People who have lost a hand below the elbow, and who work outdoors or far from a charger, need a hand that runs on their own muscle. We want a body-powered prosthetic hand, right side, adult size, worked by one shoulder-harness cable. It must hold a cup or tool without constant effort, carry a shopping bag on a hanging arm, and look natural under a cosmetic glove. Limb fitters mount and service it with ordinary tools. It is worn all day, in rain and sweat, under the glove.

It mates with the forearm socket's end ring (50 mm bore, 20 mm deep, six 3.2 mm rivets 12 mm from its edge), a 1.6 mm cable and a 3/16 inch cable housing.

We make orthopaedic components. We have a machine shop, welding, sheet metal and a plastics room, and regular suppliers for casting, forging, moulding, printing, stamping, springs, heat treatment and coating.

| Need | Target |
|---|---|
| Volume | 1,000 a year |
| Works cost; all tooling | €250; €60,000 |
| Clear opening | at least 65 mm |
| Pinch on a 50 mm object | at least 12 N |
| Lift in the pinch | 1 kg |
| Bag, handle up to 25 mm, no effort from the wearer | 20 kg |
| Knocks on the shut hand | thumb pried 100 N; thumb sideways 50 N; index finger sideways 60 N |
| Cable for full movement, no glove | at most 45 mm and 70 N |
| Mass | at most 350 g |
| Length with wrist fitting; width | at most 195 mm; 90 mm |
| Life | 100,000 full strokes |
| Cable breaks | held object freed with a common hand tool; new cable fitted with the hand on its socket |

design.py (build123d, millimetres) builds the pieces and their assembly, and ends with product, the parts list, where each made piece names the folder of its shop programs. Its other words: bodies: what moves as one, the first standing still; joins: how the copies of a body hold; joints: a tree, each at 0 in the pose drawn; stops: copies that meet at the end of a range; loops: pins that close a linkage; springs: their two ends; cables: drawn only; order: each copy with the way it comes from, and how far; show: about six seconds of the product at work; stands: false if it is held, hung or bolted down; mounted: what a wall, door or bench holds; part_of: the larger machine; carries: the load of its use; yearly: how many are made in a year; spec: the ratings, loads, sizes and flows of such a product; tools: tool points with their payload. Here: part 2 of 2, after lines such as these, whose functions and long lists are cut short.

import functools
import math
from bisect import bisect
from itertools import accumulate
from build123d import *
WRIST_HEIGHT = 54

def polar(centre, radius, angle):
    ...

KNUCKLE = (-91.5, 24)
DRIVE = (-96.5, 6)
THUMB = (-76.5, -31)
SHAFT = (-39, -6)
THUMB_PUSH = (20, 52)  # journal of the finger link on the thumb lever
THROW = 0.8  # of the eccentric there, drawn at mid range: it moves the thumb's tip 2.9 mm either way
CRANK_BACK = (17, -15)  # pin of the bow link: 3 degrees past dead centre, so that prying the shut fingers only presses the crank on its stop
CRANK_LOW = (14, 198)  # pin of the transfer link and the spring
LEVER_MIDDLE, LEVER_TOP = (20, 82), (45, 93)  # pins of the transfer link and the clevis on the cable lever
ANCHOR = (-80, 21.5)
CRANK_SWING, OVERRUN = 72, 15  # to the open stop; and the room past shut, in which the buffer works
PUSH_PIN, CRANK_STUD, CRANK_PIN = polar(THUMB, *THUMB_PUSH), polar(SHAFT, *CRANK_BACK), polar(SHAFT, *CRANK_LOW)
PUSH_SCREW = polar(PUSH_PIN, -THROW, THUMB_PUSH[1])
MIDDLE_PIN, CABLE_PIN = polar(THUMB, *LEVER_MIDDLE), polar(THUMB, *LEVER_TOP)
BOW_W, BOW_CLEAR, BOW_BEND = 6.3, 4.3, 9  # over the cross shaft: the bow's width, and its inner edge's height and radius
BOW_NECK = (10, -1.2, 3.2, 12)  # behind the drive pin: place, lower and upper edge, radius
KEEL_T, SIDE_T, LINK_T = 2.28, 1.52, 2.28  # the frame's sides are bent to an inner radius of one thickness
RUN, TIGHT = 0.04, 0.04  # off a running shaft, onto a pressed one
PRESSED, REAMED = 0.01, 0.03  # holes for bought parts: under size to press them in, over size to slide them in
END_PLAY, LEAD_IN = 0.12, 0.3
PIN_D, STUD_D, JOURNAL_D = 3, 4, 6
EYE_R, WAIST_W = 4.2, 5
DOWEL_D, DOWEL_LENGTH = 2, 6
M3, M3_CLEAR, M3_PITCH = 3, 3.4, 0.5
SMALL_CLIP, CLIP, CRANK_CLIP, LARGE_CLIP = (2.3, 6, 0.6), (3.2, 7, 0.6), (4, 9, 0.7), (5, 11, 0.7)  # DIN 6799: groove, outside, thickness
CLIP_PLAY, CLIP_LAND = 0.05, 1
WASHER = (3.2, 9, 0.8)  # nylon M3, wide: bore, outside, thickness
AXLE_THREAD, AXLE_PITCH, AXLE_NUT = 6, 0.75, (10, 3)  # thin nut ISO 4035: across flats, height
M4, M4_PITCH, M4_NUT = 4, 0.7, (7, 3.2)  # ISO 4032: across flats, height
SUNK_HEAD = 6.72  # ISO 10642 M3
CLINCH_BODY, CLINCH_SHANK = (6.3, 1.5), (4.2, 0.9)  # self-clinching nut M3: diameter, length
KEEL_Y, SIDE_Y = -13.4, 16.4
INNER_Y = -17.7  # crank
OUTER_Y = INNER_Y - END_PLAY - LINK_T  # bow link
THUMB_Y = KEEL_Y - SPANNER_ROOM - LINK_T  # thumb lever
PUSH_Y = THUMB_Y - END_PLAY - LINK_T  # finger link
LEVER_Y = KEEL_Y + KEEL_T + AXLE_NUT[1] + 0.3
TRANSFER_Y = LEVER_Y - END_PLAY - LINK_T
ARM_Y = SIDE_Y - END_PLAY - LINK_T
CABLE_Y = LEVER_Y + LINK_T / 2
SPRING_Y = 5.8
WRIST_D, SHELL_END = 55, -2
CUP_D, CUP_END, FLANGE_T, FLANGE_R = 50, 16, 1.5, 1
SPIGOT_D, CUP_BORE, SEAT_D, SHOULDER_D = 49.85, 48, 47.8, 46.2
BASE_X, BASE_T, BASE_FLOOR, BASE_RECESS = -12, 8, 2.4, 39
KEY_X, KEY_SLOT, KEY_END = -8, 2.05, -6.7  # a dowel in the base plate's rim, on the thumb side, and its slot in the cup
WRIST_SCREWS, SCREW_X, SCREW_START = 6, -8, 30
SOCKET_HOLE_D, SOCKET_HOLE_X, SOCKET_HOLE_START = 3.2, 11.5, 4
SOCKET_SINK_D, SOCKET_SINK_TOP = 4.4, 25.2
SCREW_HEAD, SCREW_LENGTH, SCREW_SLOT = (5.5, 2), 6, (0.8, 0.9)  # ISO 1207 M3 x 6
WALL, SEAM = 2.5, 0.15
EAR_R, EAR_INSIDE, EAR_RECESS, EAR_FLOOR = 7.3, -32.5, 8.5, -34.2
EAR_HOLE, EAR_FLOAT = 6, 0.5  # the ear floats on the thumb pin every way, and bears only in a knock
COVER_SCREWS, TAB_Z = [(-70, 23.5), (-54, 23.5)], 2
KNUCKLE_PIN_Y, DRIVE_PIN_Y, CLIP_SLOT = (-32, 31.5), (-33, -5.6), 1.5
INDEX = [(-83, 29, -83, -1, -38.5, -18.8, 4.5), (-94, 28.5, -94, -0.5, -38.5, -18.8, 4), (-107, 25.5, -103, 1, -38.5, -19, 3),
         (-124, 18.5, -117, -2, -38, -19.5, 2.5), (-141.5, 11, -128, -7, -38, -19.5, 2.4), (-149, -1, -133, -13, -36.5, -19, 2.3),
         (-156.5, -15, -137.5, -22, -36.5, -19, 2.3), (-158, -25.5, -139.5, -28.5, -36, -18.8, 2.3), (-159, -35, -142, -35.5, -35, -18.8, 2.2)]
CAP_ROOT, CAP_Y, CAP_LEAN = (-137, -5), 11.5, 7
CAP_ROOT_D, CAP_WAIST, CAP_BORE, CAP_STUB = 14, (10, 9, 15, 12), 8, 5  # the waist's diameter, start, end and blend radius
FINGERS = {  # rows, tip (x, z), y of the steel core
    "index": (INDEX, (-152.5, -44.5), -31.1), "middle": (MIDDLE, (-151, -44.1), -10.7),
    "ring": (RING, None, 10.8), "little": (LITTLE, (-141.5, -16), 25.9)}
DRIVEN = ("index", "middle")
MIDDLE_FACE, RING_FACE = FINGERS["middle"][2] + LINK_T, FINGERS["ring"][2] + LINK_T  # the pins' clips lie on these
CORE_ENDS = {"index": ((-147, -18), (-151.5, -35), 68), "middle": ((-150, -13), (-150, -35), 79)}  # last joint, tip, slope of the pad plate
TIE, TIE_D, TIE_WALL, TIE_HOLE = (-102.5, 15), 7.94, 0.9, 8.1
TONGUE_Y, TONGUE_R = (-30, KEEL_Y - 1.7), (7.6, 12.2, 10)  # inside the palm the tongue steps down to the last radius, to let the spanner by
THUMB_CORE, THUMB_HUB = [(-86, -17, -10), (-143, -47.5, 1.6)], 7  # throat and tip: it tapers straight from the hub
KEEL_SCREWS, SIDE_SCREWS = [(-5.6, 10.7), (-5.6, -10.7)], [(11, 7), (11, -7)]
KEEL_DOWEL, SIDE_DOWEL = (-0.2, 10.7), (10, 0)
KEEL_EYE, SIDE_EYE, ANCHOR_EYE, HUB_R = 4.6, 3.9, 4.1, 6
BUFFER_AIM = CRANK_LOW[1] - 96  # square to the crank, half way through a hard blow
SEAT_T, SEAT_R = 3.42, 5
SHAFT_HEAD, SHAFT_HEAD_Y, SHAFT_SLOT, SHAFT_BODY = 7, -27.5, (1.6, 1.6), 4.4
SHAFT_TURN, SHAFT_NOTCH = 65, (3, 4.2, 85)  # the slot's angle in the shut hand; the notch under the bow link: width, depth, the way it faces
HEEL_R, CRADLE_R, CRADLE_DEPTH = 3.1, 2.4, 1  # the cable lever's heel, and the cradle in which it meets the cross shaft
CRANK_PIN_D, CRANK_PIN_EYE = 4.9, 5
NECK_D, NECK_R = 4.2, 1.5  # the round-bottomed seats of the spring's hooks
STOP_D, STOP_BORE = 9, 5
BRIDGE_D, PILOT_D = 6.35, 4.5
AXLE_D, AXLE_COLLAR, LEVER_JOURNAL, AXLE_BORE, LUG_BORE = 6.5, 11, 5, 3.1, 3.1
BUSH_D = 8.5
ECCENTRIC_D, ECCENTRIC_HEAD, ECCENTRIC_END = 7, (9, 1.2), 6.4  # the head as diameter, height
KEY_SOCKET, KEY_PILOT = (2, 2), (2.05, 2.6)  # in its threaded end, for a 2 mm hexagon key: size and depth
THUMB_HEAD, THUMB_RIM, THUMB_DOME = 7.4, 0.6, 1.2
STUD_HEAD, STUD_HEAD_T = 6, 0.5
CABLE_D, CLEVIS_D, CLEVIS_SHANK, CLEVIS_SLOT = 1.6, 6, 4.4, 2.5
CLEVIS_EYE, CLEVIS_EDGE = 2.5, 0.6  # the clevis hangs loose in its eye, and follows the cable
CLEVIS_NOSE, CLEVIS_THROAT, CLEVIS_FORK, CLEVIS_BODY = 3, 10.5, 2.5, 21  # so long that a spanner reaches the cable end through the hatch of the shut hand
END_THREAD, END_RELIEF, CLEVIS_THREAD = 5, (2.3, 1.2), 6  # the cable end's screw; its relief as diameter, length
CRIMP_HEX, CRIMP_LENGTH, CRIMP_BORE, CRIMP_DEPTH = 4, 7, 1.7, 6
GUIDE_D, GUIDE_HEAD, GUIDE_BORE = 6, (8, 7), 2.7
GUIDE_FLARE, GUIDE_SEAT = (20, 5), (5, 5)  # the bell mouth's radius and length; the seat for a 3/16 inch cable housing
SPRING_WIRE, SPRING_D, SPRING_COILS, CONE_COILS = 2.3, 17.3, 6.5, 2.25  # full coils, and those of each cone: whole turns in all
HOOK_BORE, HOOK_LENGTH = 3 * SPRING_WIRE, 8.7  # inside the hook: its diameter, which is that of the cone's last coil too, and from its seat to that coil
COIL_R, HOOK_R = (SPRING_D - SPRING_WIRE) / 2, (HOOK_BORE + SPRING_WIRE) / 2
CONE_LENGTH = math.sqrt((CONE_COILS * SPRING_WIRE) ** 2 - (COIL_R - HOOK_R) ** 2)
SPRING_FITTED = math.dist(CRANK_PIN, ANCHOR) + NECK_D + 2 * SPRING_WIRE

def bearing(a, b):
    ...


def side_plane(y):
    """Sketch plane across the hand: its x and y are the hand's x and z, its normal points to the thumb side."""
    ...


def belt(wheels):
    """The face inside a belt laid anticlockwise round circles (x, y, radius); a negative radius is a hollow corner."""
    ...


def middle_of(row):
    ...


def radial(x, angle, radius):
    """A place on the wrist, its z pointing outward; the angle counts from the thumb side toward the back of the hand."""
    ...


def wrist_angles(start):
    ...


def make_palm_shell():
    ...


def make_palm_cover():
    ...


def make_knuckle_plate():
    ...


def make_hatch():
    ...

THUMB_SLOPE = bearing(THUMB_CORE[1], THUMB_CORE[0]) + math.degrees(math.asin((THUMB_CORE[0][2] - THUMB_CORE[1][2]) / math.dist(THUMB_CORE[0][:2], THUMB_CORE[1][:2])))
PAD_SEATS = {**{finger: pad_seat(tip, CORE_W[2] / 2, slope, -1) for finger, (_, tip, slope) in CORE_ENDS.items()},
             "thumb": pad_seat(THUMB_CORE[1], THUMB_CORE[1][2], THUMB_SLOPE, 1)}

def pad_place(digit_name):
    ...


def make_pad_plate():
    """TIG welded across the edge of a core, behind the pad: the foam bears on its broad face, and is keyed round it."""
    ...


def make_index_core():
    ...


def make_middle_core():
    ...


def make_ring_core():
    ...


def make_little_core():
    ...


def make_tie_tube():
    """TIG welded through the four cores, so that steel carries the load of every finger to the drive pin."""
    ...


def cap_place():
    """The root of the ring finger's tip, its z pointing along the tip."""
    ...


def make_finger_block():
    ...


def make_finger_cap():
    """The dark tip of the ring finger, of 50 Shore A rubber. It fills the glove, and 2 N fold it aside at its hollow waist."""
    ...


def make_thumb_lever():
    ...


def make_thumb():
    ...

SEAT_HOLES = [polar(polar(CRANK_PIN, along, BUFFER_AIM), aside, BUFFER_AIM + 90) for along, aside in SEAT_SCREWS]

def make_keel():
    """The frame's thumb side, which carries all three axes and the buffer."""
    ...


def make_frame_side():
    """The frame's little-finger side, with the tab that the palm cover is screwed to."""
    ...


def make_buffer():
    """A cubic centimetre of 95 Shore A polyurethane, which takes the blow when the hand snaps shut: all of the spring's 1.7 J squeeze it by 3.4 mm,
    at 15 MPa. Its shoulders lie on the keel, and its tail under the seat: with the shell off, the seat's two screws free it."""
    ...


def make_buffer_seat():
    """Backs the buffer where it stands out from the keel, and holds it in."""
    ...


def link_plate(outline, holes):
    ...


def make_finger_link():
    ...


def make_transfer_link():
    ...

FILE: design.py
def lever_swing():
    """How far the cable lever turns back while the crank opens the hand."""
    pin = polar(SHAFT, CRANK_LOW[0], CRANK_LOW[1] + CRANK_SWING)
    arm, link, span = LEVER_MIDDLE[0], math.dist(MIDDLE_PIN, CRANK_PIN), math.dist(THUMB, pin)
    return LEVER_MIDDLE[1] - bearing(THUMB, pin) - math.degrees(math.acos((arm ** 2 + span ** 2 - link ** 2) / (2 * arm * span)))


def make_cable_lever():
    """With the hand open its heel lies on the cross shaft, in line with the cable: no further pull of the harness reaches the linkage."""
    middle, top = polar((0, 0), *LEVER_MIDDLE), polar((0, 0), *LEVER_TOP)
    angle = bearing(THUMB, SHAFT) + lever_swing()
    cradle = polar(polar((0, 0), math.dist(THUMB, SHAFT), angle), CRADLE_R - SHAFT_BODY / 2, angle - 90)
    heel = (*polar(cradle, HEEL_R + CRADLE_R - CRADLE_DEPTH, angle + 90), HEEL_R)
    hollows = (middle[0] + EYE_R + 18.5, middle[1] + 12, -20), (middle[0] - EYE_R - 30, middle[1], -30)
    with BuildSketch() as outline:
        add(belt([(0, 0, HUB_R - 1), (*middle, EYE_R), hollows[0], heel, (*top, HEEL_R), hollows[1]]))
        with Locations(cradle):
            Circle(CRADLE_R, mode=Mode.SUBTRACT)
    return link_plate(outline.sketch, [((0, 0), LEVER_JOURNAL), (middle, STUD_D), (top, CLEVIS_EYE)])


def crank_outline():
    return belt([(*polar((0, 0), *CRANK_BACK), EYE_R), (0, 0, HUB_R), (*polar((0, 0), *CRANK_LOW), STOP_D / 2)])


def make_crank():
    return link_plate(crank_outline(), [((0, 0), JOURNAL_D), (polar((0, 0), *CRANK_BACK), STUD_D), (polar((0, 0), *CRANK_LOW), STUD_D)])


def make_crank_arm():
    return link_plate(belt([(0, 0, EYE_R + 0.5), (CRANK_LOW[0], 0, EYE_R - 0.4)]), [((0, 0), STUD_D), ((CRANK_LOW[0], 0), STUD_D)])


def make_bow_link():
    """Draws the fingers shut, and arches over the cross shaft. The rated bag on the fingertips pulls it with 640 N: 400 MPa in the arch."""
    length = math.dist(DRIVE, CRANK_STUD)
    arch, (neck, lower, upper, blend) = (length - CRANK_BACK[0], BOW_CLEAR - BOW_BEND), BOW_NECK
    outline = belt([(0, 0, EYE_R), (neck, lower - blend, -blend), (*arch, -BOW_BEND), (length, 0, EYE_R), (*arch, BOW_BEND + BOW_W), (neck, upper + blend, -blend)])
    return link_plate(outline, [((0, 0), STUD_D), ((length, 0), STUD_D)])


# ---- Turned pieces. Each profile lists (diameter, z) along the outside; a pin's z is the hand's y

def turned(outside, bore=None):
    inside = [(d / 2, z) for d, z in bore[::-1]] if bore else [(0, outside[-1][1]), (0, outside[0][1])]
    with BuildPart() as part:
        with BuildSketch(Plane.XZ):
            Polygon(*((d / 2, z) for d, z in outside), *inside, align=None)
        revolve(axis=Axis.Z)
    return part.part


def start(d, z, edge=LEAD_IN):
    return [(d - 2 * edge, z), (d, z + edge)]


def finish(d, z, edge=LEAD_IN):
    return [(d, z - edge), (d - 2 * edge, z)]


def groove(d, root, z, width):
    return [(d, z), (root, z), (root, z + width), (d, z + width)]


def clip_groove(d, z, clip=CLIP):
    return groove(d, clip[0], z, clip[2] + CLIP_PLAY)


def neck():
    """The ring that is cut from a pin to seat the spring's hook."""
    return Pos(0, 0, SPRING_Y) * Solid.make_torus(NECK_D / 2 + NECK_R, NECK_R)


def hexagon(across_flats, z0, z1):
    with BuildPart() as bar:
        with BuildSketch(Plane.XY.offset(z0)):
            RegularPolygon(across_flats / 2, 6, major_radius=False)
        extrude(amount=z1 - z0)
    return bar.part


STUD_CLIP_Z = LINK_T + 2 * END_PLAY
STUD_END = STUD_CLIP_Z + CLIP[2] + CLIP_PLAY + CLIP_LAND
LINK_STUD = [*start(STUD_HEAD, -LINK_T - STUD_HEAD_T, 0.15), (STUD_HEAD, -LINK_T), (STUD_D + TIGHT, -LINK_T), (STUD_D + TIGHT, -0.2),
             (STUD_D - RUN, 0), *clip_groove(STUD_D - RUN, STUD_CLIP_Z), *finish(STUD_D - RUN, STUD_END)]
KNUCKLE_CLIP_Y, DRIVE_CLIP_Y = RING_FACE + 0.2, MIDDLE_FACE + END_PLAY
KNUCKLE_PIN_PROFILE = [*start(PIN_D - RUN, KNUCKLE_PIN_Y[0]), *clip_groove(PIN_D - RUN, KNUCKLE_CLIP_Y, SMALL_CLIP), *finish(PIN_D - RUN, KNUCKLE_PIN_Y[1], 0.7)]
DRIVE_PIN_PROFILE = [*start(STUD_D - RUN, DRIVE_PIN_Y[0]), *clip_groove(STUD_D - RUN, DRIVE_CLIP_Y), *finish(STUD_D - RUN, DRIVE_PIN_Y[1], 1)]
TRANSFER_CLIP_Y = TRANSFER_Y + LINK_T + END_PLAY
CRANK_PIN_PROFILE = [*start(STUD_D + TIGHT, INNER_Y), (STUD_D + TIGHT, INNER_Y + LINK_T), (CRANK_PIN_D, INNER_Y + LINK_T),
                     *clip_groove(CRANK_PIN_D, TRANSFER_CLIP_Y, CRANK_CLIP), (CRANK_PIN_D, ARM_Y), (STUD_D + TIGHT, ARM_Y), *finish(STUD_D + TIGHT, ARM_Y + LINK_T)]
SHAFT_CLIP_Y = SIDE_Y + SIDE_T + END_PLAY
SHAFT_PROFILE = [*start(SHAFT_HEAD, SHAFT_HEAD_Y, 0.5), (SHAFT_HEAD, INNER_Y), (JOURNAL_D + TIGHT, INNER_Y), (JOURNAL_D + TIGHT, INNER_Y + LINK_T),
                 (JOURNAL_D - RUN, INNER_Y + LINK_T + LEAD_IN), (JOURNAL_D - RUN, KEEL_Y + KEEL_T + 0.5), (SHAFT_BODY, KEEL_Y + KEEL_T + 2),
                 (SHAFT_BODY, ARM_Y), (STUD_D + TIGHT, ARM_Y), (STUD_D + TIGHT, ARM_Y + LINK_T - 0.2), (STUD_D - RUN, ARM_Y + LINK_T),
                 *clip_groove(STUD_D - RUN, SHAFT_CLIP_Y), *finish(STUD_D - RUN, SHAFT_CLIP_Y + 2.5)]
BRIDGE_PROFILE = [*start(PILOT_D - RUN, KEEL_Y + 0.2, 0.2), (PILOT_D - RUN, KEEL_Y + KEEL_T), (BRIDGE_D, KEEL_Y + KEEL_T),
                  (BRIDGE_D, SIDE_Y), (PILOT_D - RUN, SIDE_Y), *finish(PILOT_D - RUN, SIDE_Y + SIDE_T - 0.2, 0.2)]
BRIDGE_THREAD, BRIDGE_DRILL = 6.8, 8.5
BUSH_Y = (TONGUE_Y[0] - 0.2, TONGUE_Y[1])
BUSH_PROFILE = [*start(BUSH_D + TIGHT, BUSH_Y[0], 0.2), (BUSH_D + TIGHT, THUMB_Y + LINK_T), (AXLE_COLLAR, THUMB_Y + LINK_T), (AXLE_COLLAR, BUSH_Y[1])]
AXLE_CLIP_Y = BUSH_Y[0] - CLIP_PLAY - LARGE_CLIP[2] - CLIP_PLAY
AXLE_START, AXLE_END, COLLAR_Y = EAR_INSIDE + EAR_FLOAT, LEVER_Y + LINK_T + CLIP_PLAY, BUSH_Y[1] + CLIP_PLAY
AXLE_PROFILE = [*start(AXLE_D - RUN, AXLE_START), *clip_groove(AXLE_D - RUN, AXLE_CLIP_Y, LARGE_CLIP), (AXLE_D - RUN, COLLAR_Y), (AXLE_COLLAR, COLLAR_Y),
                (AXLE_COLLAR, KEEL_Y), (AXLE_THREAD, KEEL_Y), *finish(AXLE_THREAD, LEVER_Y, 0.2), (LEVER_JOURNAL - RUN, LEVER_Y), *finish(LEVER_JOURNAL - RUN, AXLE_END, 0.2)]
AXLE_THREAD_END = KEEL_Y + 1.5 * AXLE_PITCH + 0.2
THUMB_CLIP_Y, THUMB_HEAD_Y = AXLE_END + WASHER[2] + CLIP_PLAY, EAR_FLOOR - EAR_FLOAT
THUMB_PIN_SHANK = [(EAR_HOLE - 2 * EAR_FLOAT, THUMB_HEAD_Y), (EAR_HOLE - 2 * EAR_FLOAT, AXLE_START), (PIN_D, AXLE_START),
                   *clip_groove(PIN_D, THUMB_CLIP_Y, SMALL_CLIP), *finish(PIN_D, THUMB_CLIP_Y + 2)]
ECCENTRIC_NECK = -LINK_T - 2 * END_PLAY
ECCENTRIC_PROFILE = [(ECCENTRIC_HEAD[0], ECCENTRIC_NECK - ECCENTRIC_HEAD[1]), (ECCENTRIC_HEAD[0], ECCENTRIC_NECK), (ECCENTRIC_D - RUN, ECCENTRIC_NECK), (ECCENTRIC_D - RUN, 0)]
ECCENTRIC_SHANK, ECCENTRIC_THREAD_END = [(M4, 0), *finish(M4, ECCENTRIC_END, 0.45)], 1.5 * M4_PITCH + 0.2
STOP_LENGTH = round(TRANSFER_Y - END_PLAY - INNER_Y - LINK_T - 0.05, 1)
GUIDE_CLIP_Z = -END_PLAY - LARGE_CLIP[2] - CLIP_PLAY
GUIDE_START, GUIDE_END = GUIDE_CLIP_Z - CLIP_LAND, BASE_FLOOR + GUIDE_HEAD[1]
GUIDE_PROFILE = [*start(GUIDE_D - 2 * RUN, GUIDE_START), *clip_groove(GUIDE_D - 2 * RUN, GUIDE_CLIP_Z, LARGE_CLIP), (GUIDE_D - 2 * RUN, BASE_FLOOR),
                 (GUIDE_HEAD[0], BASE_FLOOR), *finish(GUIDE_HEAD[0], GUIDE_END)]
GUIDE_MOUTH = GUIDE_BORE + 2 * (GUIDE_FLARE[0] - math.sqrt(GUIDE_FLARE[0] ** 2 - GUIDE_FLARE[1] ** 2))
CLEVIS_PROFILE = [*start(CLEVIS_D, -CLEVIS_NOSE, CLEVIS_EDGE), (CLEVIS_D, CLEVIS_FORK), (CLEVIS_SHANK, CLEVIS_THROAT + 1), *finish(CLEVIS_SHANK, CLEVIS_BODY)]
END_SCREW = [*start(M3, -END_THREAD, 0.35), *groove(M3, END_RELIEF[0], -END_RELIEF[1], END_RELIEF[1])[:3]]
CUP_PROFILE = [*start(SPIGOT_D, BASE_X), (SPIGOT_D, SHELL_END), (WRIST_D, SHELL_END), (WRIST_D, SHELL_END + FLANGE_T),
               (CUP_D + 1, SHELL_END + FLANGE_T), (CUP_D, SHELL_END + FLANGE_T + 0.5), *finish(CUP_D, CUP_END)]
CUP_INSIDE = [(SEAT_D + 2 * LEAD_IN, BASE_X), (SEAT_D, BASE_X + LEAD_IN), (SEAT_D, BASE_X + BASE_T), (SHOULDER_D, BASE_X + BASE_T),
              (SHOULDER_D, BASE_X + BASE_T + 1), (CUP_BORE, SHELL_END), (CUP_BORE, CUP_END - LEAD_IN), (CUP_BORE + 2 * LEAD_IN, CUP_END)]
BASE_PROFILE = [*start(SEAT_D - 0.06, BASE_X), *finish(SEAT_D - 0.06, BASE_X + BASE_T)]


def make_link_stud():
    return turned(LINK_STUD)


def make_knuckle_pin():
    """Slides through all four cores and both sides of the frame; its clip lies between the ring finger's core and the third lug."""
    return turned(KNUCKLE_PIN_PROFILE)


def make_drive_pin():
    """Its pointed end finds the eyes of the two links; its clip lies in a slot beside the middle finger's core."""
    return turned(DRIVE_PIN_PROFILE)


def make_crank_pin():
    with BuildPart() as pin:
        add(turned(CRANK_PIN_PROFILE))
        add(neck(), mode=Mode.SUBTRACT)
    return pin.part


def make_stop_sleeve():
    """With the crank's eye, it makes the broad face that strikes the buffer; it runs clear in the keel's slot."""
    return turned([*start(STOP_D, 0, 0.2), *finish(STOP_D, STOP_LENGTH, 0.2)], [(STOP_BORE, 0), (STOP_BORE, STOP_LENGTH)])


def make_cross_shaft():
    """Both seats are knurled. The bow link dips into the notch while the buffer gives. Should the cable break, a screwdriver in the slot opens the hand."""
    with BuildPart() as shaft:
        add(turned(SHAFT_PROFILE))
        with Locations((0, 0, SHAFT_HEAD_Y)):
            Box(2 * SHAFT_HEAD, SHAFT_SLOT[0], 2 * SHAFT_SLOT[1], mode=Mode.SUBTRACT)
        width, depth, facing = SHAFT_NOTCH
        with Locations(Rot(Z=SHAFT_TURN - facing) * Pos(SHAFT_HEAD / 2 - depth, 0, INNER_Y)):
            Box(SHAFT_HEAD, 2 * SHAFT_HEAD, width, align=(Align.MIN, Align.CENTER, Align.MAX), mode=Mode.SUBTRACT)
    return shaft.part


def make_bridge():
    """Its pilots line the frame's sides up behind the knuckles; it anchors the closing spring."""
    with BuildPart() as bridge:
        add(turned(BRIDGE_PROFILE))
        add(neck(), mode=Mode.SUBTRACT)
        with Locations((0, 0, BRIDGE_PROFILE[0][1]), (0, 0, BRIDGE_PROFILE[-1][1])):
            Hole(M3 / 2, BRIDGE_THREAD)
            Hole((M3 - M3_PITCH) / 2, BRIDGE_DRILL)
    return bridge.part


def make_thumb_axle():
    """A nut draws its collar square against the keel. The thumb turns on its near end, the cable lever on its far end."""
    return turned(AXLE_PROFILE, [(AXLE_BORE, AXLE_START), (AXLE_BORE, AXLE_END)])


def make_thumb_bush():
    """Knurled where it is pressed into the thumb lever. Its bore is left 0.3 small, and reamed only after pressing; then it is moulded in."""
    return turned(BUSH_PROFILE, [(AXLE_D, y) for y in BUSH_Y])


def make_eccentric():
    """Sets the pinch of the shut hand, new and worn: it takes up the 0.8 mm that the pivots' play gives back, and 0.6 mm more to press the pads.
    With the cover off, a hexagon key turns and holds it through the hole in the keel, and an open spanner tightens its nut from the palm's side."""
    with BuildPart() as eccentric:
        add(turned(ECCENTRIC_PROFILE))
        with Locations((-THROW, 0)):
            add(turned(ECCENTRIC_SHANK))
            add(hexagon(KEY_SOCKET[0], ECCENTRIC_END - KEY_SOCKET[1], ECCENTRIC_END), mode=Mode.SUBTRACT)
        with Locations((-THROW, 0, ECCENTRIC_END)):
            Hole(KEY_PILOT[0] / 2, KEY_PILOT[1])
    return eccentric.part


THUMB_DOME_R = ((THUMB_HEAD / 2) ** 2 + THUMB_DOME ** 2) / (2 * THUMB_DOME)


def make_thumb_pin():
    """Its shoulder and clip bear on the axle's ends, and keep the cable lever on; its head keeps the shell's ear from springing off."""
    rim, crown = (THUMB_HEAD / 2, THUMB_HEAD_Y - THUMB_RIM), (0, THUMB_HEAD_Y - THUMB_RIM - THUMB_DOME)
    with BuildPart() as pin:
        with BuildSketch(Plane.XZ):
            with BuildLine():
                Polyline(rim, (THUMB_HEAD / 2, THUMB_HEAD_Y), *((d / 2, z) for d, z in THUMB_PIN_SHANK), (0, THUMB_PIN_SHANK[-1][1]), crown)
                RadiusArc(rim, crown, THUMB_DOME_R)
            make_face()
        revolve(axis=Axis.Z)
    return pin.part


def make_cable_guide():
    """The cable runs in over a bell mouth; the head takes the end of the housing that leads it on to the harness."""
    (flare, length), (seat, depth) = GUIDE_FLARE, GUIDE_SEAT
    mouth, throat = (GUIDE_MOUTH / 2, GUIDE_START), (GUIDE_BORE / 2, GUIDE_START + length)
    with BuildPart() as guide:
        with BuildSketch(Plane.XZ):
            with BuildLine():
                Polyline(mouth, *((d / 2, z) for d, z in GUIDE_PROFILE), (GUIDE_BORE / 2, GUIDE_END), throat)
                RadiusArc(mouth, throat, flare)
            make_face()
        revolve(axis=Axis.Z)
        with Locations((0, 0, GUIDE_END)):
            Hole(seat / 2, depth)
    return guide.part


def make_cable_end():
    """Its hexagon is swaged on the pull cable, and takes a 4 mm spanner under the hatch. A new cable is fed in there, plain end first."""
    with BuildPart() as end:
        add(turned(END_SCREW))
        add(hexagon(CRIMP_HEX, 0, CRIMP_LENGTH))
        with Locations((0, 0, CRIMP_LENGTH)):
            Hole(CRIMP_BORE / 2, CRIMP_DEPTH)
    return end.part


def make_clevis():
    with BuildPart() as clevis:
        add(turned(CLEVIS_PROFILE))
        with Locations((0, 0, CLEVIS_BODY)):
            Hole(M3 / 2, CLEVIS_THREAD)
            Hole((M3 - M3_PITCH) / 2, CLEVIS_THREAD + 3 * M3_PITCH)
        with Locations((0, 0, CLEVIS_THROAT)):
            Box(2 * CLEVIS_D, CLEVIS_SLOT, 20, align=(Align.CENTER, Align.CENTER, Align.MAX), mode=Mode.SUBTRACT)
        with Locations(Plane.XZ):
            Hole((DOWEL_D - PRESSED) / 2, CLEVIS_D)
    return clevis.part


ALONG_WRIST = Plane((0, 0, 0), x_dir=(0, -1, 0), z_dir=(1, 0, 0)).location


def wrist_holes(x, first, radius):
    """Radial places on a piece that is turned about the wrist axis."""
    return [ALONG_WRIST.inverse() * radial(x, a, radius) for a in wrist_angles(first)]


def key_place(radius):
    return ALONG_WRIST.inverse() * radial(KEY_X, 0, radius)


def make_wrist_cup():
    with BuildPart() as cup:
        add(turned(CUP_PROFILE, CUP_INSIDE))
        fillet(cup.edges().filter_by(GeomType.CIRCLE).group_by(SortBy.RADIUS)[-1].sort_by(Axis.Z)[-1], FLANGE_R)
        with Locations(*wrist_holes(SCREW_X, SCREW_START, SPIGOT_D / 2)):
            Hole(M3_CLEAR / 2, 3)
        with Locations(*wrist_holes(SOCKET_HOLE_X, SOCKET_HOLE_START, SOCKET_SINK_TOP)):  # for the rivets of the forearm socket
            CounterSinkHole(SOCKET_HOLE_D / 2, SOCKET_SINK_D / 2, depth=3, counter_sink_angle=90)
        with Locations((SEAT_D / 2, 0, KEY_END)):
            Box(4, KEY_SLOT, BASE_T, align=(Align.CENTER, Align.CENTER, Align.MAX), mode=Mode.SUBTRACT)
    return cup.part


def make_base_plate():
    rim = (SEAT_D - BASE_RECESS) / 2
    with BuildPart() as base:
        add(turned(BASE_PROFILE))
        with Locations((0, 0, BASE_X + BASE_FLOOR)):
            Cylinder(BASE_RECESS / 2, BASE_T, align=(Align.CENTER, Align.CENTER, Align.MIN), mode=Mode.SUBTRACT)
        with Locations(*wrist_holes(SCREW_X, SCREW_START, SEAT_D / 2)):
            Hole(M3 / 2, rim + 0.5)
        with Locations(key_place(SEAT_D / 2)):
            Hole((DOWEL_D - PRESSED) / 2, rim + 0.5)
        with Locations(*((-y, -z, BASE_X) for y, z in KEEL_SCREWS + SIDE_SCREWS)):
            Hole(M3_CLEAR / 2, BASE_T)
        with Locations(*((-y, -z, BASE_X) for y, z in (KEEL_DOWEL, SIDE_DOWEL))):
            Hole((DOWEL_D - PRESSED) / 2, BASE_T)
        with Locations((-CABLE_Y, 0, BASE_X)):
            Hole(GUIDE_D / 2, BASE_T)
    return base.part


# ---- Spring

SPRING_START = polar(CRANK_PIN, NECK_D / 2 + SPRING_WIRE, bearing(ANCHOR, CRANK_PIN))


def spring_hook():
    """A half hook whose seat is the origin, with its shank from the cone's last coil."""
    with BuildPart() as hook:
        with BuildLine(Plane.XZ) as path:
            half = CenterArc((0, HOOK_BORE / 2), HOOK_R, 0, -180)
            Line(half @ 1, (-HOOK_R, HOOK_LENGTH + SPRING_WIRE / 2))
        with BuildSketch(Plane((HOOK_R, 0, HOOK_BORE / 2))):
            Circle(SPRING_WIRE / 2)
        sweep(path=path.line)
    return hook.part


def make_closing_spring():
    first = SPRING_WIRE + HOOK_LENGTH + SPRING_WIRE / 2
    cone = [(HOOK_R, first), (COIL_R, first + CONE_LENGTH)]
    with BuildPart() as spring:
        with BuildSketch(Plane.XZ):
            with BuildLine():
                Polyline(*cone, *((r, SPRING_FITTED - z) for r, z in cone[::-1]))
                offset(amount=SPRING_WIRE / 2)
            make_face()
        revolve(axis=Axis.Z)
        with Locations(Pos(0, 0, SPRING_WIRE), Pos(0, 0, SPRING_FITTED - SPRING_WIRE) * Rot(X=180)):
            add(spring_hook())
    return spring.part


# ---- Bought parts

def make_wrist_screw():
    """ISO 1207 M3 x 6."""
    head, height = SCREW_HEAD
    with BuildPart() as screw:
        add(turned([*start(M3, -SCREW_LENGTH), (M3, 0), (head, 0), (head, height)]))
        fillet(screw.edges().sort_by(Axis.Z)[-1], 0.5)
        with Locations((0, 0, height)):
            Box(2 * head, SCREW_SLOT[0], 2 * SCREW_SLOT[1], mode=Mode.SUBTRACT)
    return screw.part


def make_seat_screw():
    """ISO 10642 M3 x 6."""
    with BuildPart() as screw:
        add(turned([*start(M3, -6), (M3, (M3 - SUNK_HEAD) / 2), (SUNK_HEAD, 0)]))
        add(hexagon(2, -1.3, 0), mode=Mode.SUBTRACT)
    return screw.part


def make_nut(thread_d, across_flats, height):
    with BuildPart() as nut:
        add(hexagon(across_flats, 0, height))
        add(turned([*start(across_flats + 2, 0, 1), *finish(across_flats + 2, height, 1)]), mode=Mode.INTERSECT)
        Hole(thread_d / 2)
    return nut.part


def make_pan_screw(length=6):
    """ISO 7045 M3."""
    with BuildPart() as screw:
        add(turned([*start(M3, -length), (M3, 0), (5.6, 0), (5.6, 1.4), (4.6, 2.1), (2.8, 2.4)]))
        with Locations(Pos(0, 0, 2.4), Pos(0, 0, 2.4) * Rot(Z=90)):
            Box(3, 0.7, 3, mode=Mode.SUBTRACT)
    return screw.part


def make_clinch_nut():
    (body, height), (shank, depth) = CLINCH_BODY, CLINCH_SHANK
    return turned([(shank, -depth), (shank, 0), (body, 0), (body, height)], [(M3, -depth), (M3, height)])


def make_clip(root, outside, thickness):
    with BuildPart() as clip:
        with BuildSketch():
            Circle(outside / 2)
            Circle(root / 2, mode=Mode.SUBTRACT)
            Rectangle(outside, 0.85 * root, align=(Align.MIN, Align.CENTER), mode=Mode.SUBTRACT)
        extrude(amount=thickness)
    return clip.part


def make_dowel():
    return turned([*start(DOWEL_D, 0, 0.2), *finish(DOWEL_D, DOWEL_LENGTH, 0.2)])


def make_washer():
    bore, outside, thickness = WASHER
    return turned([(outside, 0), (outside, thickness)], [(bore, 0), (bore, thickness)])


# ---- Places

HAND = Pos(0, 0, WRIST_HEIGHT)


def point(at, y):
    return [at[0], y, at[1] + WRIST_HEIGHT]


def plate_at(at, y, angle=0, thickness=LINK_T):
    return HAND * side_plane(y + thickness).location * Pos(at) * Rot(Z=angle)


def pin_at(at, y=0, angle=0):
    """A turned piece whose z runs toward the little finger."""
    return HAND * Pos(at[0], y, at[1]) * Rot(X=-90) * Rot(Z=-angle)


def aimed(at, y, toward):
    """A piece whose z points from one place in the side view to another."""
    return Pos(point(at, y)) * Rot(Y=90 - bearing(at, toward))

GUIDE = (BASE_X, 0)
STUD_PLACES = [pin_at(CRANK_STUD, INNER_Y, 90) * Rot(X=180), pin_at(MIDDLE_PIN, TRANSFER_Y + LINK_T)]

if __name__ == "__main__":
    link_stud, pan_screw, wrist_screw, clinch_nut = make_link_stud(), make_pan_screw(), make_wrist_screw(), make_clinch_nut()
    keel_screw, seat_screw, pad_plate = make_pan_screw(8), make_seat_screw(), make_pad_plate()
    small_clip, clip, large_clip, dowel_pin = make_clip(*SMALL_CLIP), make_clip(*CLIP), make_clip(*LARGE_CLIP), make_dowel()
    assembly = Compound(children=[
        HAND * make_palm_shell(),  # Palm shell-1
        HAND * make_palm_cover(),  # Palm cover-1
        HAND * make_knuckle_plate(),  # Knuckle plate-1
        HAND * make_hatch(),  # Hatch-1
        HAND * ALONG_WRIST * make_wrist_cup(),  # Wrist cup-1
        HAND * ALONG_WRIST * make_base_plate(),  # Base plate-1
        *[HAND * radial(SCREW_X, a, SPIGOT_D / 2) * wrist_screw for a in wrist_angles(SCREW_START)],  # Wrist screw
        *[HAND * Pos(BASE_X - DOWEL_D, y, z) * ALONG_WRIST * dowel_pin for y, z in (KEEL_DOWEL, SIDE_DOWEL)],  # Dowel
        HAND * radial(KEY_X, 0, SPIGOT_D / 2 - DOWEL_LENGTH) * dowel_pin,  # Dowel-3
        Pos(point(GUIDE, CABLE_Y)) * ALONG_WRIST * make_cable_guide(),  # Cable guide-1
        Pos(point((BASE_X + GUIDE_CLIP_Z + CLIP_PLAY, 0), CABLE_Y)) * ALONG_WRIST * large_clip,  # Guide clip-1
        HAND * make_keel(),  # Keel-1
        HAND * make_frame_side(),  # Frame side-1
        *[HAND * Pos(BASE_X - KEEL_T, y, z) * Rot(Y=-90) * clinch_nut for y, z in KEEL_SCREWS],  # Clinch nut
        *[HAND * Pos(BASE_X - SIDE_T, y, z) * Rot(Y=-90) * clinch_nut for y, z in SIDE_SCREWS],  # Clinch nut
        *[HAND * Pos(x, y, TAB_Z + SIDE_T) * clinch_nut for x, y in COVER_SCREWS],  # Clinch nut
        plate_at(CRANK_PIN, KEEL_Y, BUFFER_AIM, 0) * make_buffer(),  # Buffer-1
        plate_at(CRANK_PIN, KEEL_Y, BUFFER_AIM, 0) * make_buffer_seat(),  # Buffer seat-1
        *[pin_at(at, KEEL_Y - SEAT_T) * Rot(X=180) * seat_screw for at in SEAT_HOLES],  # Seat screw
        pin_at(ANCHOR) * make_bridge(),  # Bridge-1
        *[HAND * Pos(BASE_X + BASE_FLOOR, y, z) * ALONG_WRIST * keel_screw for y, z in KEEL_SCREWS],  # Keel screw
        *[HAND * Pos(BASE_X + BASE_FLOOR, y, z) * ALONG_WRIST * pan_screw for y, z in SIDE_SCREWS],  # Pan screw
        pin_at(ANCHOR, KEEL_Y) * Rot(X=180) * pan_screw,  # Pan screw-3
        pin_at(ANCHOR, SIDE_Y + SIDE_T) * pan_screw,  # Pan screw-4
        *[HAND * Pos(x, y, TAB_Z - WALL) * Rot(X=180) * pan_screw for x, y in COVER_SCREWS],  # Pan screw
        pin_at(KNUCKLE) * make_knuckle_pin(),  # Knuckle pin-1
        pin_at(KNUCKLE, KNUCKLE_CLIP_Y, -90) * small_clip,  # Small clip-1
        HAND * make_finger_block(),  # Finger block-1
        plate_at(KNUCKLE, FINGERS["index"][2]) * make_index_core(),  # Index core-1
        plate_at(KNUCKLE, FINGERS["middle"][2]) * make_middle_core(),  # Middle core-1
        plate_at(KNUCKLE, FINGERS["ring"][2]) * make_ring_core(),  # Ring core-1
        plate_at(KNUCKLE, FINGERS["little"][2]) * make_little_core(),  # Little core-1
        pin_at(TIE) * make_tie_tube(),  # Tie tube-1
        *[HAND * pad_place(name) * pad_plate for name in PAD_SEATS],  # Pad plate
        HAND * cap_place() * make_finger_cap(),  # Finger cap-1
        pin_at(DRIVE) * make_drive_pin(),  # Drive pin-1
        HAND * make_thumb(),  # Thumb-1
        plate_at(THUMB, THUMB_Y) * make_thumb_lever(),  # Thumb lever-1
        pin_at(THUMB) * make_thumb_bush(),  # Thumb bush-1
        pin_at(PUSH_PIN, THUMB_Y, THUMB_PUSH[1]) * make_eccentric(),  # Eccentric-1
        pin_at(PUSH_SCREW, THUMB_Y + LINK_T) * make_nut(M4, *M4_NUT),  # Eccentric nut-1
        pin_at(THUMB) * make_thumb_axle(),  # Thumb axle-1
        pin_at(THUMB, KEEL_Y + KEEL_T) * make_nut(AXLE_THREAD, *AXLE_NUT),  # Axle nut-1
        pin_at(THUMB, AXLE_CLIP_Y + CLIP_PLAY, 180) * large_clip,  # Axle clip-1
        pin_at(THUMB) * make_thumb_pin(),  # Thumb pin-1
        pin_at(THUMB, AXLE_END) * make_washer(),  # Washer-1
        pin_at(THUMB, THUMB_CLIP_Y, 90) * small_clip,  # Small clip-2
        plate_at(DRIVE, PUSH_Y, bearing(DRIVE, PUSH_PIN)) * make_finger_link(),  # Finger link-1
        plate_at(DRIVE, OUTER_Y, bearing(DRIVE, CRANK_STUD)) * make_bow_link(),  # Bow link-1
        plate_at(THUMB, LEVER_Y) * make_cable_lever(),  # Cable lever-1
        plate_at(MIDDLE_PIN, TRANSFER_Y, bearing(MIDDLE_PIN, CRANK_PIN)) * make_transfer_link(),  # Transfer link-1
        plate_at(SHAFT, INNER_Y) * make_crank(),  # Crank-1
        plate_at(SHAFT, ARM_Y, CRANK_LOW[1]) * make_crank_arm(),  # Crank arm-1
        pin_at(SHAFT, angle=SHAFT_TURN) * make_cross_shaft(),  # Cross shaft-1
        pin_at(CRANK_PIN) * make_crank_pin(),  # Crank pin-1
        pin_at(CRANK_PIN, INNER_Y + LINK_T) * make_stop_sleeve(),  # Stop sleeve-1
        *[place * link_stud for place in STUD_PLACES],  # Link stud
        *[place * Pos(0, 0, STUD_CLIP_Z) * clip for place in STUD_PLACES],  # Clip
        pin_at(SHAFT, SHAFT_CLIP_Y, 90) * clip,  # Clip-3
        pin_at(DRIVE, DRIVE_CLIP_Y, 90) * clip,  # Clip-4
        pin_at(CRANK_PIN, TRANSFER_CLIP_Y, 90) * make_clip(*CRANK_CLIP),  # Crank clip-1
        aimed(CABLE_PIN, CABLE_Y, GUIDE) * make_clevis(),  # Clevis-1
        aimed(CABLE_PIN, CABLE_Y, GUIDE) * Pos(0, 0, CLEVIS_BODY) * make_cable_end(),  # Cable end-1
        pin_at(CABLE_PIN, CABLE_Y - DOWEL_LENGTH / 2) * dowel_pin,  # Clevis pin-1
        aimed(SPRING_START, SPRING_Y, ANCHOR) * make_closing_spring(),  # Closing spring-1
    ])


def copies(piece, first, last):
    return [f"{piece}-{k}" for k in range(first, last + 1)]


def made(name, material, finish, **more):
    return {name: {"folder": name.lower().replace(" ", "_"), "material": material, "finish": finish, **more}}


def thread(male, z0, z1, d=M3, pitch=M3_PITCH, x=0):
    return [{"male": male, "d": d, "pitch": pitch, "from": [x, 0, z0], "to": [x, 0, z1]}]


def put(what, way, travel):
    return {"put": what if isinstance(what, list) else [what], "from": list(way), "travel": travel}


def hinge(name, on, moves, at, y, **more):
    return {"name": name, "type": "hinge", "on": on, "moves": moves, "at": point(at, y), "axis": [0, 1, 0], **more}


def way_of(angle):
    x, z = polar((0, 0), 1, angle)
    return x, 0, z


def pulled(share, seconds):
    """The cable drawn by a share of its travel; it keeps the clevis pointing at the guide."""
    return {"move": {"crank": -share * CRANK_SWING, "clevis": -share * CLEVIS_SWING}, "seconds": seconds}


PINK, IVORY = "#d8b0a0 plastic", "#d6cf9a plastic"
SHEET, HARD_SHEET, TOUGH_STEEL, HARD_STAINLESS = "structural steel S355", "wear steel 450 HB", "alloy steel 42CrMo4", "stainless steel 420"
PIN_STEEL, STAINLESS, BRASS, ALUMINIUM = "stainless steel 303", "stainless steel 304", "brass C360", "aluminium 6061-T6"
DOWEL = {"bought": "hardened dowel pin 2 m6 x 6, steel, ISO 8734", "material": "hardened steel, 60 HRC", "finish": "ground steel", "grams": 0.15}
FAR, NEAR, BACK, FRONT, UP, DOWN = (0, 1, 0), (0, -1, 0), (1, 0, 0), (-1, 0, 0), (0, 0, 1), (0, 0, -1)
CORES = [f"{finger.title()} core-1" for finger in FINGERS]
FINGER_PADS = copies("Pad plate", 1, 2)
SKELETON = [*CORES, "Tie tube-1", *FINGER_PADS]
CABLE_WAY, CLEVIS_SWING, CLEVIS_BETWEEN = bearing(CABLE_PIN, GUIDE), 54, 34
PINCH = (-147, -42)

product = {
    "name": "Body-powered prosthetic hand",
    "yearly": 1000,
    "pieces": {
        **made("Palm shell", "HDPE", PINK), **made("Palm cover", "HDPE", PINK),
        **made("Knuckle plate", "HDPE", PINK), **made("Hatch", "HDPE", PINK),
        # Fingers and thumb are flexible integral-skin polyurethane foam of 0.3 g/cm3: a tough, glossy skin on a core that gives and springs back.
        **made("Finger block", "foam", IVORY), **made("Thumb", "foam", IVORY),
        **made("Index core", HARD_SHEET, "zinc steel"), **made("Middle core", HARD_SHEET, "zinc steel"),
        **made("Ring core", HARD_SHEET, "zinc steel"), **made("Little core", HARD_SHEET, "zinc steel"), **made("Tie tube", SHEET, "zinc steel"),
        **made("Pad plate", SHEET, "zinc steel"), **made("Finger cap", "rubber EPDM", "black rubber"),
        # The wrist cup is anodised, against sweat
        **made("Wrist cup", ALUMINIUM, "aluminium"), **made("Base plate", ALUMINIUM, "aluminium"),
        **made("Keel", SHEET, "zinc steel"), **made("Frame side", SHEET, "zinc steel"), **made("Bridge", PIN_STEEL, "stainless steel"),
        **made("Thumb lever", HARD_SHEET, "zinc steel"), **made("Cable lever", SHEET, "zinc steel"),
        **made("Finger link", SHEET, "zinc steel"), **made("Transfer link", SHEET, "zinc steel"), **made("Bow link", HARD_SHEET, "zinc steel"),
        **made("Crank", SHEET, "zinc steel"), **made("Crank arm", SHEET, "zinc steel"),
        # Every pivot, and both hooks of the spring, are put together with water-resistant grease; the glove keeps dirt and water off them
        **made("Cross shaft", TOUGH_STEEL, "nickel steel"), **made("Crank pin", TOUGH_STEEL, "nickel steel"),
        **made("Link stud", HARD_STAINLESS, "stainless steel"), **made("Knuckle pin", HARD_STAINLESS, "stainless steel"),
        **made("Drive pin", HARD_STAINLESS, "stainless steel"), **made("Thumb pin", PIN_STEEL, "stainless steel"),
        **made("Thumb axle", PIN_STEEL, "stainless steel", threads=thread(True, AXLE_THREAD_END, LEVER_Y, AXLE_THREAD, AXLE_PITCH)),
        **made("Eccentric", TOUGH_STEEL, "nickel steel", threads=thread(True, ECCENTRIC_THREAD_END, ECCENTRIC_END, M4, M4_PITCH, -THROW)),
        **made("Thumb bush", BRASS, "brass"), **made("Stop sleeve", ALUMINIUM, "aluminium"),
        **made("Buffer", "TPU", "#d9a441 plastic"), **made("Buffer seat", ALUMINIUM, "aluminium"),
        **made("Clevis", STAINLESS, "stainless steel", threads=thread(False, CLEVIS_BODY - CLEVIS_THREAD, CLEVIS_BODY)),
        **made("Cable end", STAINLESS, "stainless steel", threads=thread(True, -END_THREAD, -END_RELIEF[1])),
        **made("Cable guide", "acetal (POM)", "white plastic"),
        **made("Closing spring", "spring steel", "zinc steel"),
        # All threads are put together with threadlocker: low-strength on the cable end and the eccentric's nut, medium on the others
        "Wrist screw": {"bought": "slotted cheese head screw ISO 1207 M3 x 6", "material": STAINLESS, "finish": "stainless steel", "grams": 0.6,
                        "threads": thread(True, 0, -SCREW_LENGTH)},
        "Pan screw": {"bought": "ISO7045 M3x6"}, "Keel screw": {"bought": "ISO7045 M3x8"}, "Seat screw": {"bought": "ISO10642 M3x6"}, "Clinch nut": {"bought": "CLINCH M3"},
        "Eccentric nut": {"bought": "ISO4032 M4"}, "Axle nut": {"bought": "ISO4035 M6x0.75"},
        "Dowel": DOWEL, "Clevis pin": DOWEL,
        "Small clip": {"bought": "DIN6799 2.3"}, "Clip": {"bought": "DIN6799 3.2"}, "Crank clip": {"bought": "DIN6799 4"},
        "Guide clip": {"bought": "DIN6799 5"}, "Axle clip": {"bought": "DIN6799 5"},
        "Washer": {"bought": "plastic washer M3, 3.2 x 9 x 0.8, wide, nylon", "material": "pa66", "finish": "white nylon", "grams": 0.05},
    },
    "bodies": {
        "palm": ["Palm shell-1"],
        "fingers": ["Finger block-1", *SKELETON, "Drive pin-1", "Clip-4"],
        "ring fingertip": ["Finger cap-1"],
        "thumb": ["Thumb-1", "Thumb lever-1", "Pad plate-3", "Thumb bush-1", "Eccentric-1", "Eccentric nut-1"],
        "crank": ["Crank-1", "Crank arm-1", "Cross shaft-1", "Crank pin-1", "Stop sleeve-1", "Link stud-1", "Clip-1", "Crank clip-1", "Clip-3"],
        "cable lever": ["Cable lever-1"],
        "transfer link": ["Transfer link-1", "Link stud-2", "Clip-2"],
        "bow link": ["Bow link-1"],
        "finger link": ["Finger link-1"],
        "clevis": ["Clevis-1", "Clevis pin-1", "Cable end-1"],
    },
    "joins": [
        *(["Tie tube-1", core, "weld"] for core in CORES), *(["Finger block-1", steel, "overmould"] for steel in SKELETON),
        *([pad, core, "weld"] for pad, core in zip(copies("Pad plate", 1, 3), [*CORES[:2], "Thumb lever-1"])),
        ["Finger cap-1", "Finger block-1", "glue"],
        *(["Thumb-1", steel, "overmould"] for steel in ("Thumb lever-1", "Pad plate-3", "Thumb bush-1")), ["Thumb bush-1", "Thumb lever-1", "press"],
        ["Link stud-2", "Transfer link-1", "press"], *([pin, "Crank-1", "press"] for pin in ("Cross shaft-1", "Crank pin-1", "Link stud-1")),
        ["Cross shaft-1", "Crank arm-1", "press"], ["Crank pin-1", "Crank arm-1", "press"],
        *([pin, "Base plate-1", "press"] for pin in copies("Dowel", 1, 3)),
        *([nut, "Keel-1", "press"] for nut in copies("Clinch nut", 1, 2)), *([nut, "Frame side-1", "press"] for nut in copies("Clinch nut", 3, 6)),
        ["Clevis pin-1", "Clevis-1", "press"], ["Hatch-1", "Palm shell-1", "snap"],
    ],
    "joints": [
        hinge("cable lever", "palm", "cable lever", THUMB, CABLE_Y),
        hinge("crank", "palm", "crank", SHAFT, KEEL_Y + KEEL_T / 2, range=[-CRANK_SWING, 0], after={"clevis": -CLEVIS_BETWEEN}),
        hinge("thumb", "palm", "thumb", THUMB, THUMB_Y + LINK_T / 2),
        hinge("knuckle", "palm", "fingers", KNUCKLE, 0),
        hinge("transfer link", "cable lever", "transfer link", MIDDLE_PIN, CABLE_Y),
        hinge("bow link", "crank", "bow link", CRANK_STUD, OUTER_Y + LINK_T / 2),
        hinge("finger link", "thumb", "finger link", PUSH_PIN, PUSH_Y + LINK_T / 2),
        hinge("clevis", "cable lever", "clevis", CABLE_PIN, CABLE_Y, slack=True),
        # The rubber bends at its waist, with 1.1 N mm a degree, and springs back
        hinge("ring fingertip", "fingers", "ring fingertip", polar(CAP_ROOT, CAP_WAIST[1], CAP_LEAN - 90), CAP_Y, range=[-60, 60], flexes="Finger cap-1"),
    ],
    "loops": [
        {"between": ["transfer link", "crank"], "at": point(CRANK_PIN, TRANSFER_Y + LINK_T / 2), "axis": [0, 1, 0]},
        {"between": ["bow link", "fingers"], "at": point(DRIVE, OUTER_Y + LINK_T / 2), "axis": [0, 1, 0]},
        {"between": ["finger link", "fingers"], "at": point(DRIVE, PUSH_Y + LINK_T / 2), "axis": [0, 1, 0]},
    ],
    "stops": [{"joint": "crank", "at": 0, "between": ["Stop sleeve-1", "Buffer-1"]},
              {"joint": "crank", "at": -CRANK_SWING, "between": ["Cable lever-1", "Cross shaft-1"]}],
    # The spring hangs on crank pin and bridge. Its hook swivels on the crank pin, so its length is laid off from that pin's middle, through the bridge
    "springs": [{"copy": "Closing spring-1", "from": ["crank", point(CRANK_PIN, SPRING_Y)],
                 "to": ["palm", point(polar(CRANK_PIN, SPRING_FITTED, bearing(CRANK_PIN, ANCHOR)), SPRING_Y)]}],
    # No electrics: the only supply is the wearer's pull on this 1.6 mm stainless wire rope, 34 mm at up to 53 N before friction.
    # The pads open 74 mm clear; before friction the spring pinches a 10 mm object with 27 N, one of 30 mm with 20 N, and one of 50 mm with 15 N
    "cables": [{"d": CABLE_D, "finish": "stainless steel", "through": [
        ["clevis", point(polar(CABLE_PIN, CLEVIS_BODY + CRIMP_LENGTH - 1, CABLE_WAY), CABLE_Y), list(way_of(CABLE_WAY))],
        ["palm", point((BASE_X + BASE_FLOOR + 1, 0), CABLE_Y), list(BACK)],
        ["palm", point((CUP_END + 7, 9.5), CABLE_Y), list(way_of(38))],
        ["palm", point((CUP_END + 21, 23), CABLE_Y), list(way_of(49))]]}],
    # Thumb and finger block are not pushed on, but cast round their steel at those steps
    "order": [
        put("Keel-1", UP, 0), put(copies("Clinch nut", 1, 2), FRONT, 8),
        put("Buffer-1", NEAR, 10), put("Buffer seat-1", NEAR, 10), put(copies("Seat screw", 1, 2), NEAR, 15),
        put("Bridge-1", FAR, 15), put("Pan screw-3", NEAR, 15), put("Thumb axle-1", NEAR, 15), put("Axle nut-1", FAR, 15),
        {"group": "crank", "steps": [
            put("Cross shaft-1", UP, 0), put("Crank-1", FAR, 50), put(["Link stud-1", "Crank pin-1"], FAR, 20), put("Stop sleeve-1", FAR, 40),
            put("Bow link-1", NEAR, 15), put("Clip-1", DOWN, 10)]},
        put("@crank", NEAR, 45),
        {"group": "thumb", "steps": [
            put("Thumb lever-1", UP, 0), put("Pad plate-3", way_of(THUMB_SLOPE + 90), 10),
            put("Thumb bush-1", FAR, 25),  # and its bore is reamed to size now
            put("Thumb-1", FRONT, 80), put("Finger link-1", NEAR, 20), put("Eccentric-1", NEAR, 20), put("Eccentric nut-1", FAR, 20)]},
        put("@thumb", NEAR, 45), put("Axle clip-1", BACK, 15),
        {"group": "lever", "steps": [
            put("Transfer link-1", UP, 0), put("Link stud-2", NEAR, 10), put("Cable lever-1", FAR, 10), put("Clip-2", FRONT, 10),
            put("Clevis-1", way_of(CABLE_WAY), 15), put("Clevis pin-1", FAR, 10), put("Cable end-1", way_of(CABLE_WAY), 10)]},
        put("@lever", FAR, 35), put("Crank clip-1", DOWN, 15), put("Crank arm-1", FAR, 15),
        {"group": "side", "steps": [put("Frame side-1", UP, 0), put(copies("Clinch nut", 3, 4), FRONT, 8), put(copies("Clinch nut", 5, 6), UP, 8)]},
        put("@side", FAR, 25), put("Pan screw-4", FAR, 15), put("Clip-3", DOWN, 15),
        {"group": "base", "steps": [
            put("Base plate-1", UP, 0), put(copies("Dowel", 1, 2), FRONT, 10), put("Dowel-3", NEAR, 10),
            put("Cable guide-1", BACK, 15), put("Guide clip-1", FAR, 12)]},
        put("@base", BACK, 15), put([*copies("Keel screw", 1, 2), *copies("Pan screw", 1, 2)], BACK, 20),
        put("Closing spring-1", way_of(bearing(CRANK_PIN, ANCHOR) + 90), 40), put("Knuckle plate-1", FRONT, 22),
        {"group": "fingers", "steps": [
            put("Tie tube-1", UP, 0), put(CORES[1], NEAR, 30), put(CORES[2], FAR, 30), put(CORES[0], NEAR, 10), put(CORES[3], FAR, 10),
            *(put(pad, way_of(CORE_ENDS[finger][2] - 90), 4) for pad, finger in zip(FINGER_PADS, DRIVEN)),
            put("Finger block-1", FRONT, 80), put("Finger cap-1", way_of(CAP_LEAN - 90), 12)]},
        put("@fingers", way_of(175), 25), put(["Knuckle pin-1", "Drive pin-1"], NEAR, 75), put("Small clip-1", UP, 12), put("Clip-4", DOWN, 12),
        put("Palm shell-1", BACK, 95), put("Wrist cup-1", BACK, 15),
        *(put(f"Wrist screw-{k}", radial(0, a, 1).position, 15) for k, a in enumerate(wrist_angles(SCREW_START), 1)),
        put("Thumb pin-1", NEAR, 45), put("Washer-1", FAR, 10), put("Small clip-2", DOWN, 12),
        put("Palm cover-1", DOWN, 60), put(copies("Pan screw", 5, 6), DOWN, 30), put("Hatch-1", UP, 12),
    ],
    "show": [pulled(1, 1.4), pulled(0, 1.4), pulled(0.5, 0.8), pulled(1, 1), pulled(0, 1.4)],
    "tools": [{"on": "Thumb-1", "at": point(PINCH, -18), "payload_kg": 1}],
    "carries": [{"on": FINGER_PADS, "newtons": 200, "way": list(FRONT)}],  # a 20 kg bag on a handle of up to 25 mm in the shut hand, the arm hanging
    "spec": {"grams": 350, "size": [175, None, None],
             "work": [{"drive": "crank", "by": "spring", "out": "knuckle", "travel": 32, "newtons": 1500}],
             # Knocks on the locked hand: the thumb pried open, and thumb and index finger pushed aside
             "loads": [{"on": "Thumb lever-1", "newtons": 100, "way": list(DOWN), "at": point(THUMB_CORE[-1], THUMB_Y + LINK_T / 2)},
                       {"on": "Thumb lever-1", "newtons": 50, "way": list(FAR), "at": point(THUMB_CORE[-1], THUMB_Y)},
                       {"on": "Index core-1", "newtons": 60, "way": list(FAR), "at": point(middle_of(INDEX[-1]), FINGERS["index"][2])}]},
    "stands": False, "mounted": ["Wrist cup-1"], "part_of": "forearm prosthesis",
}
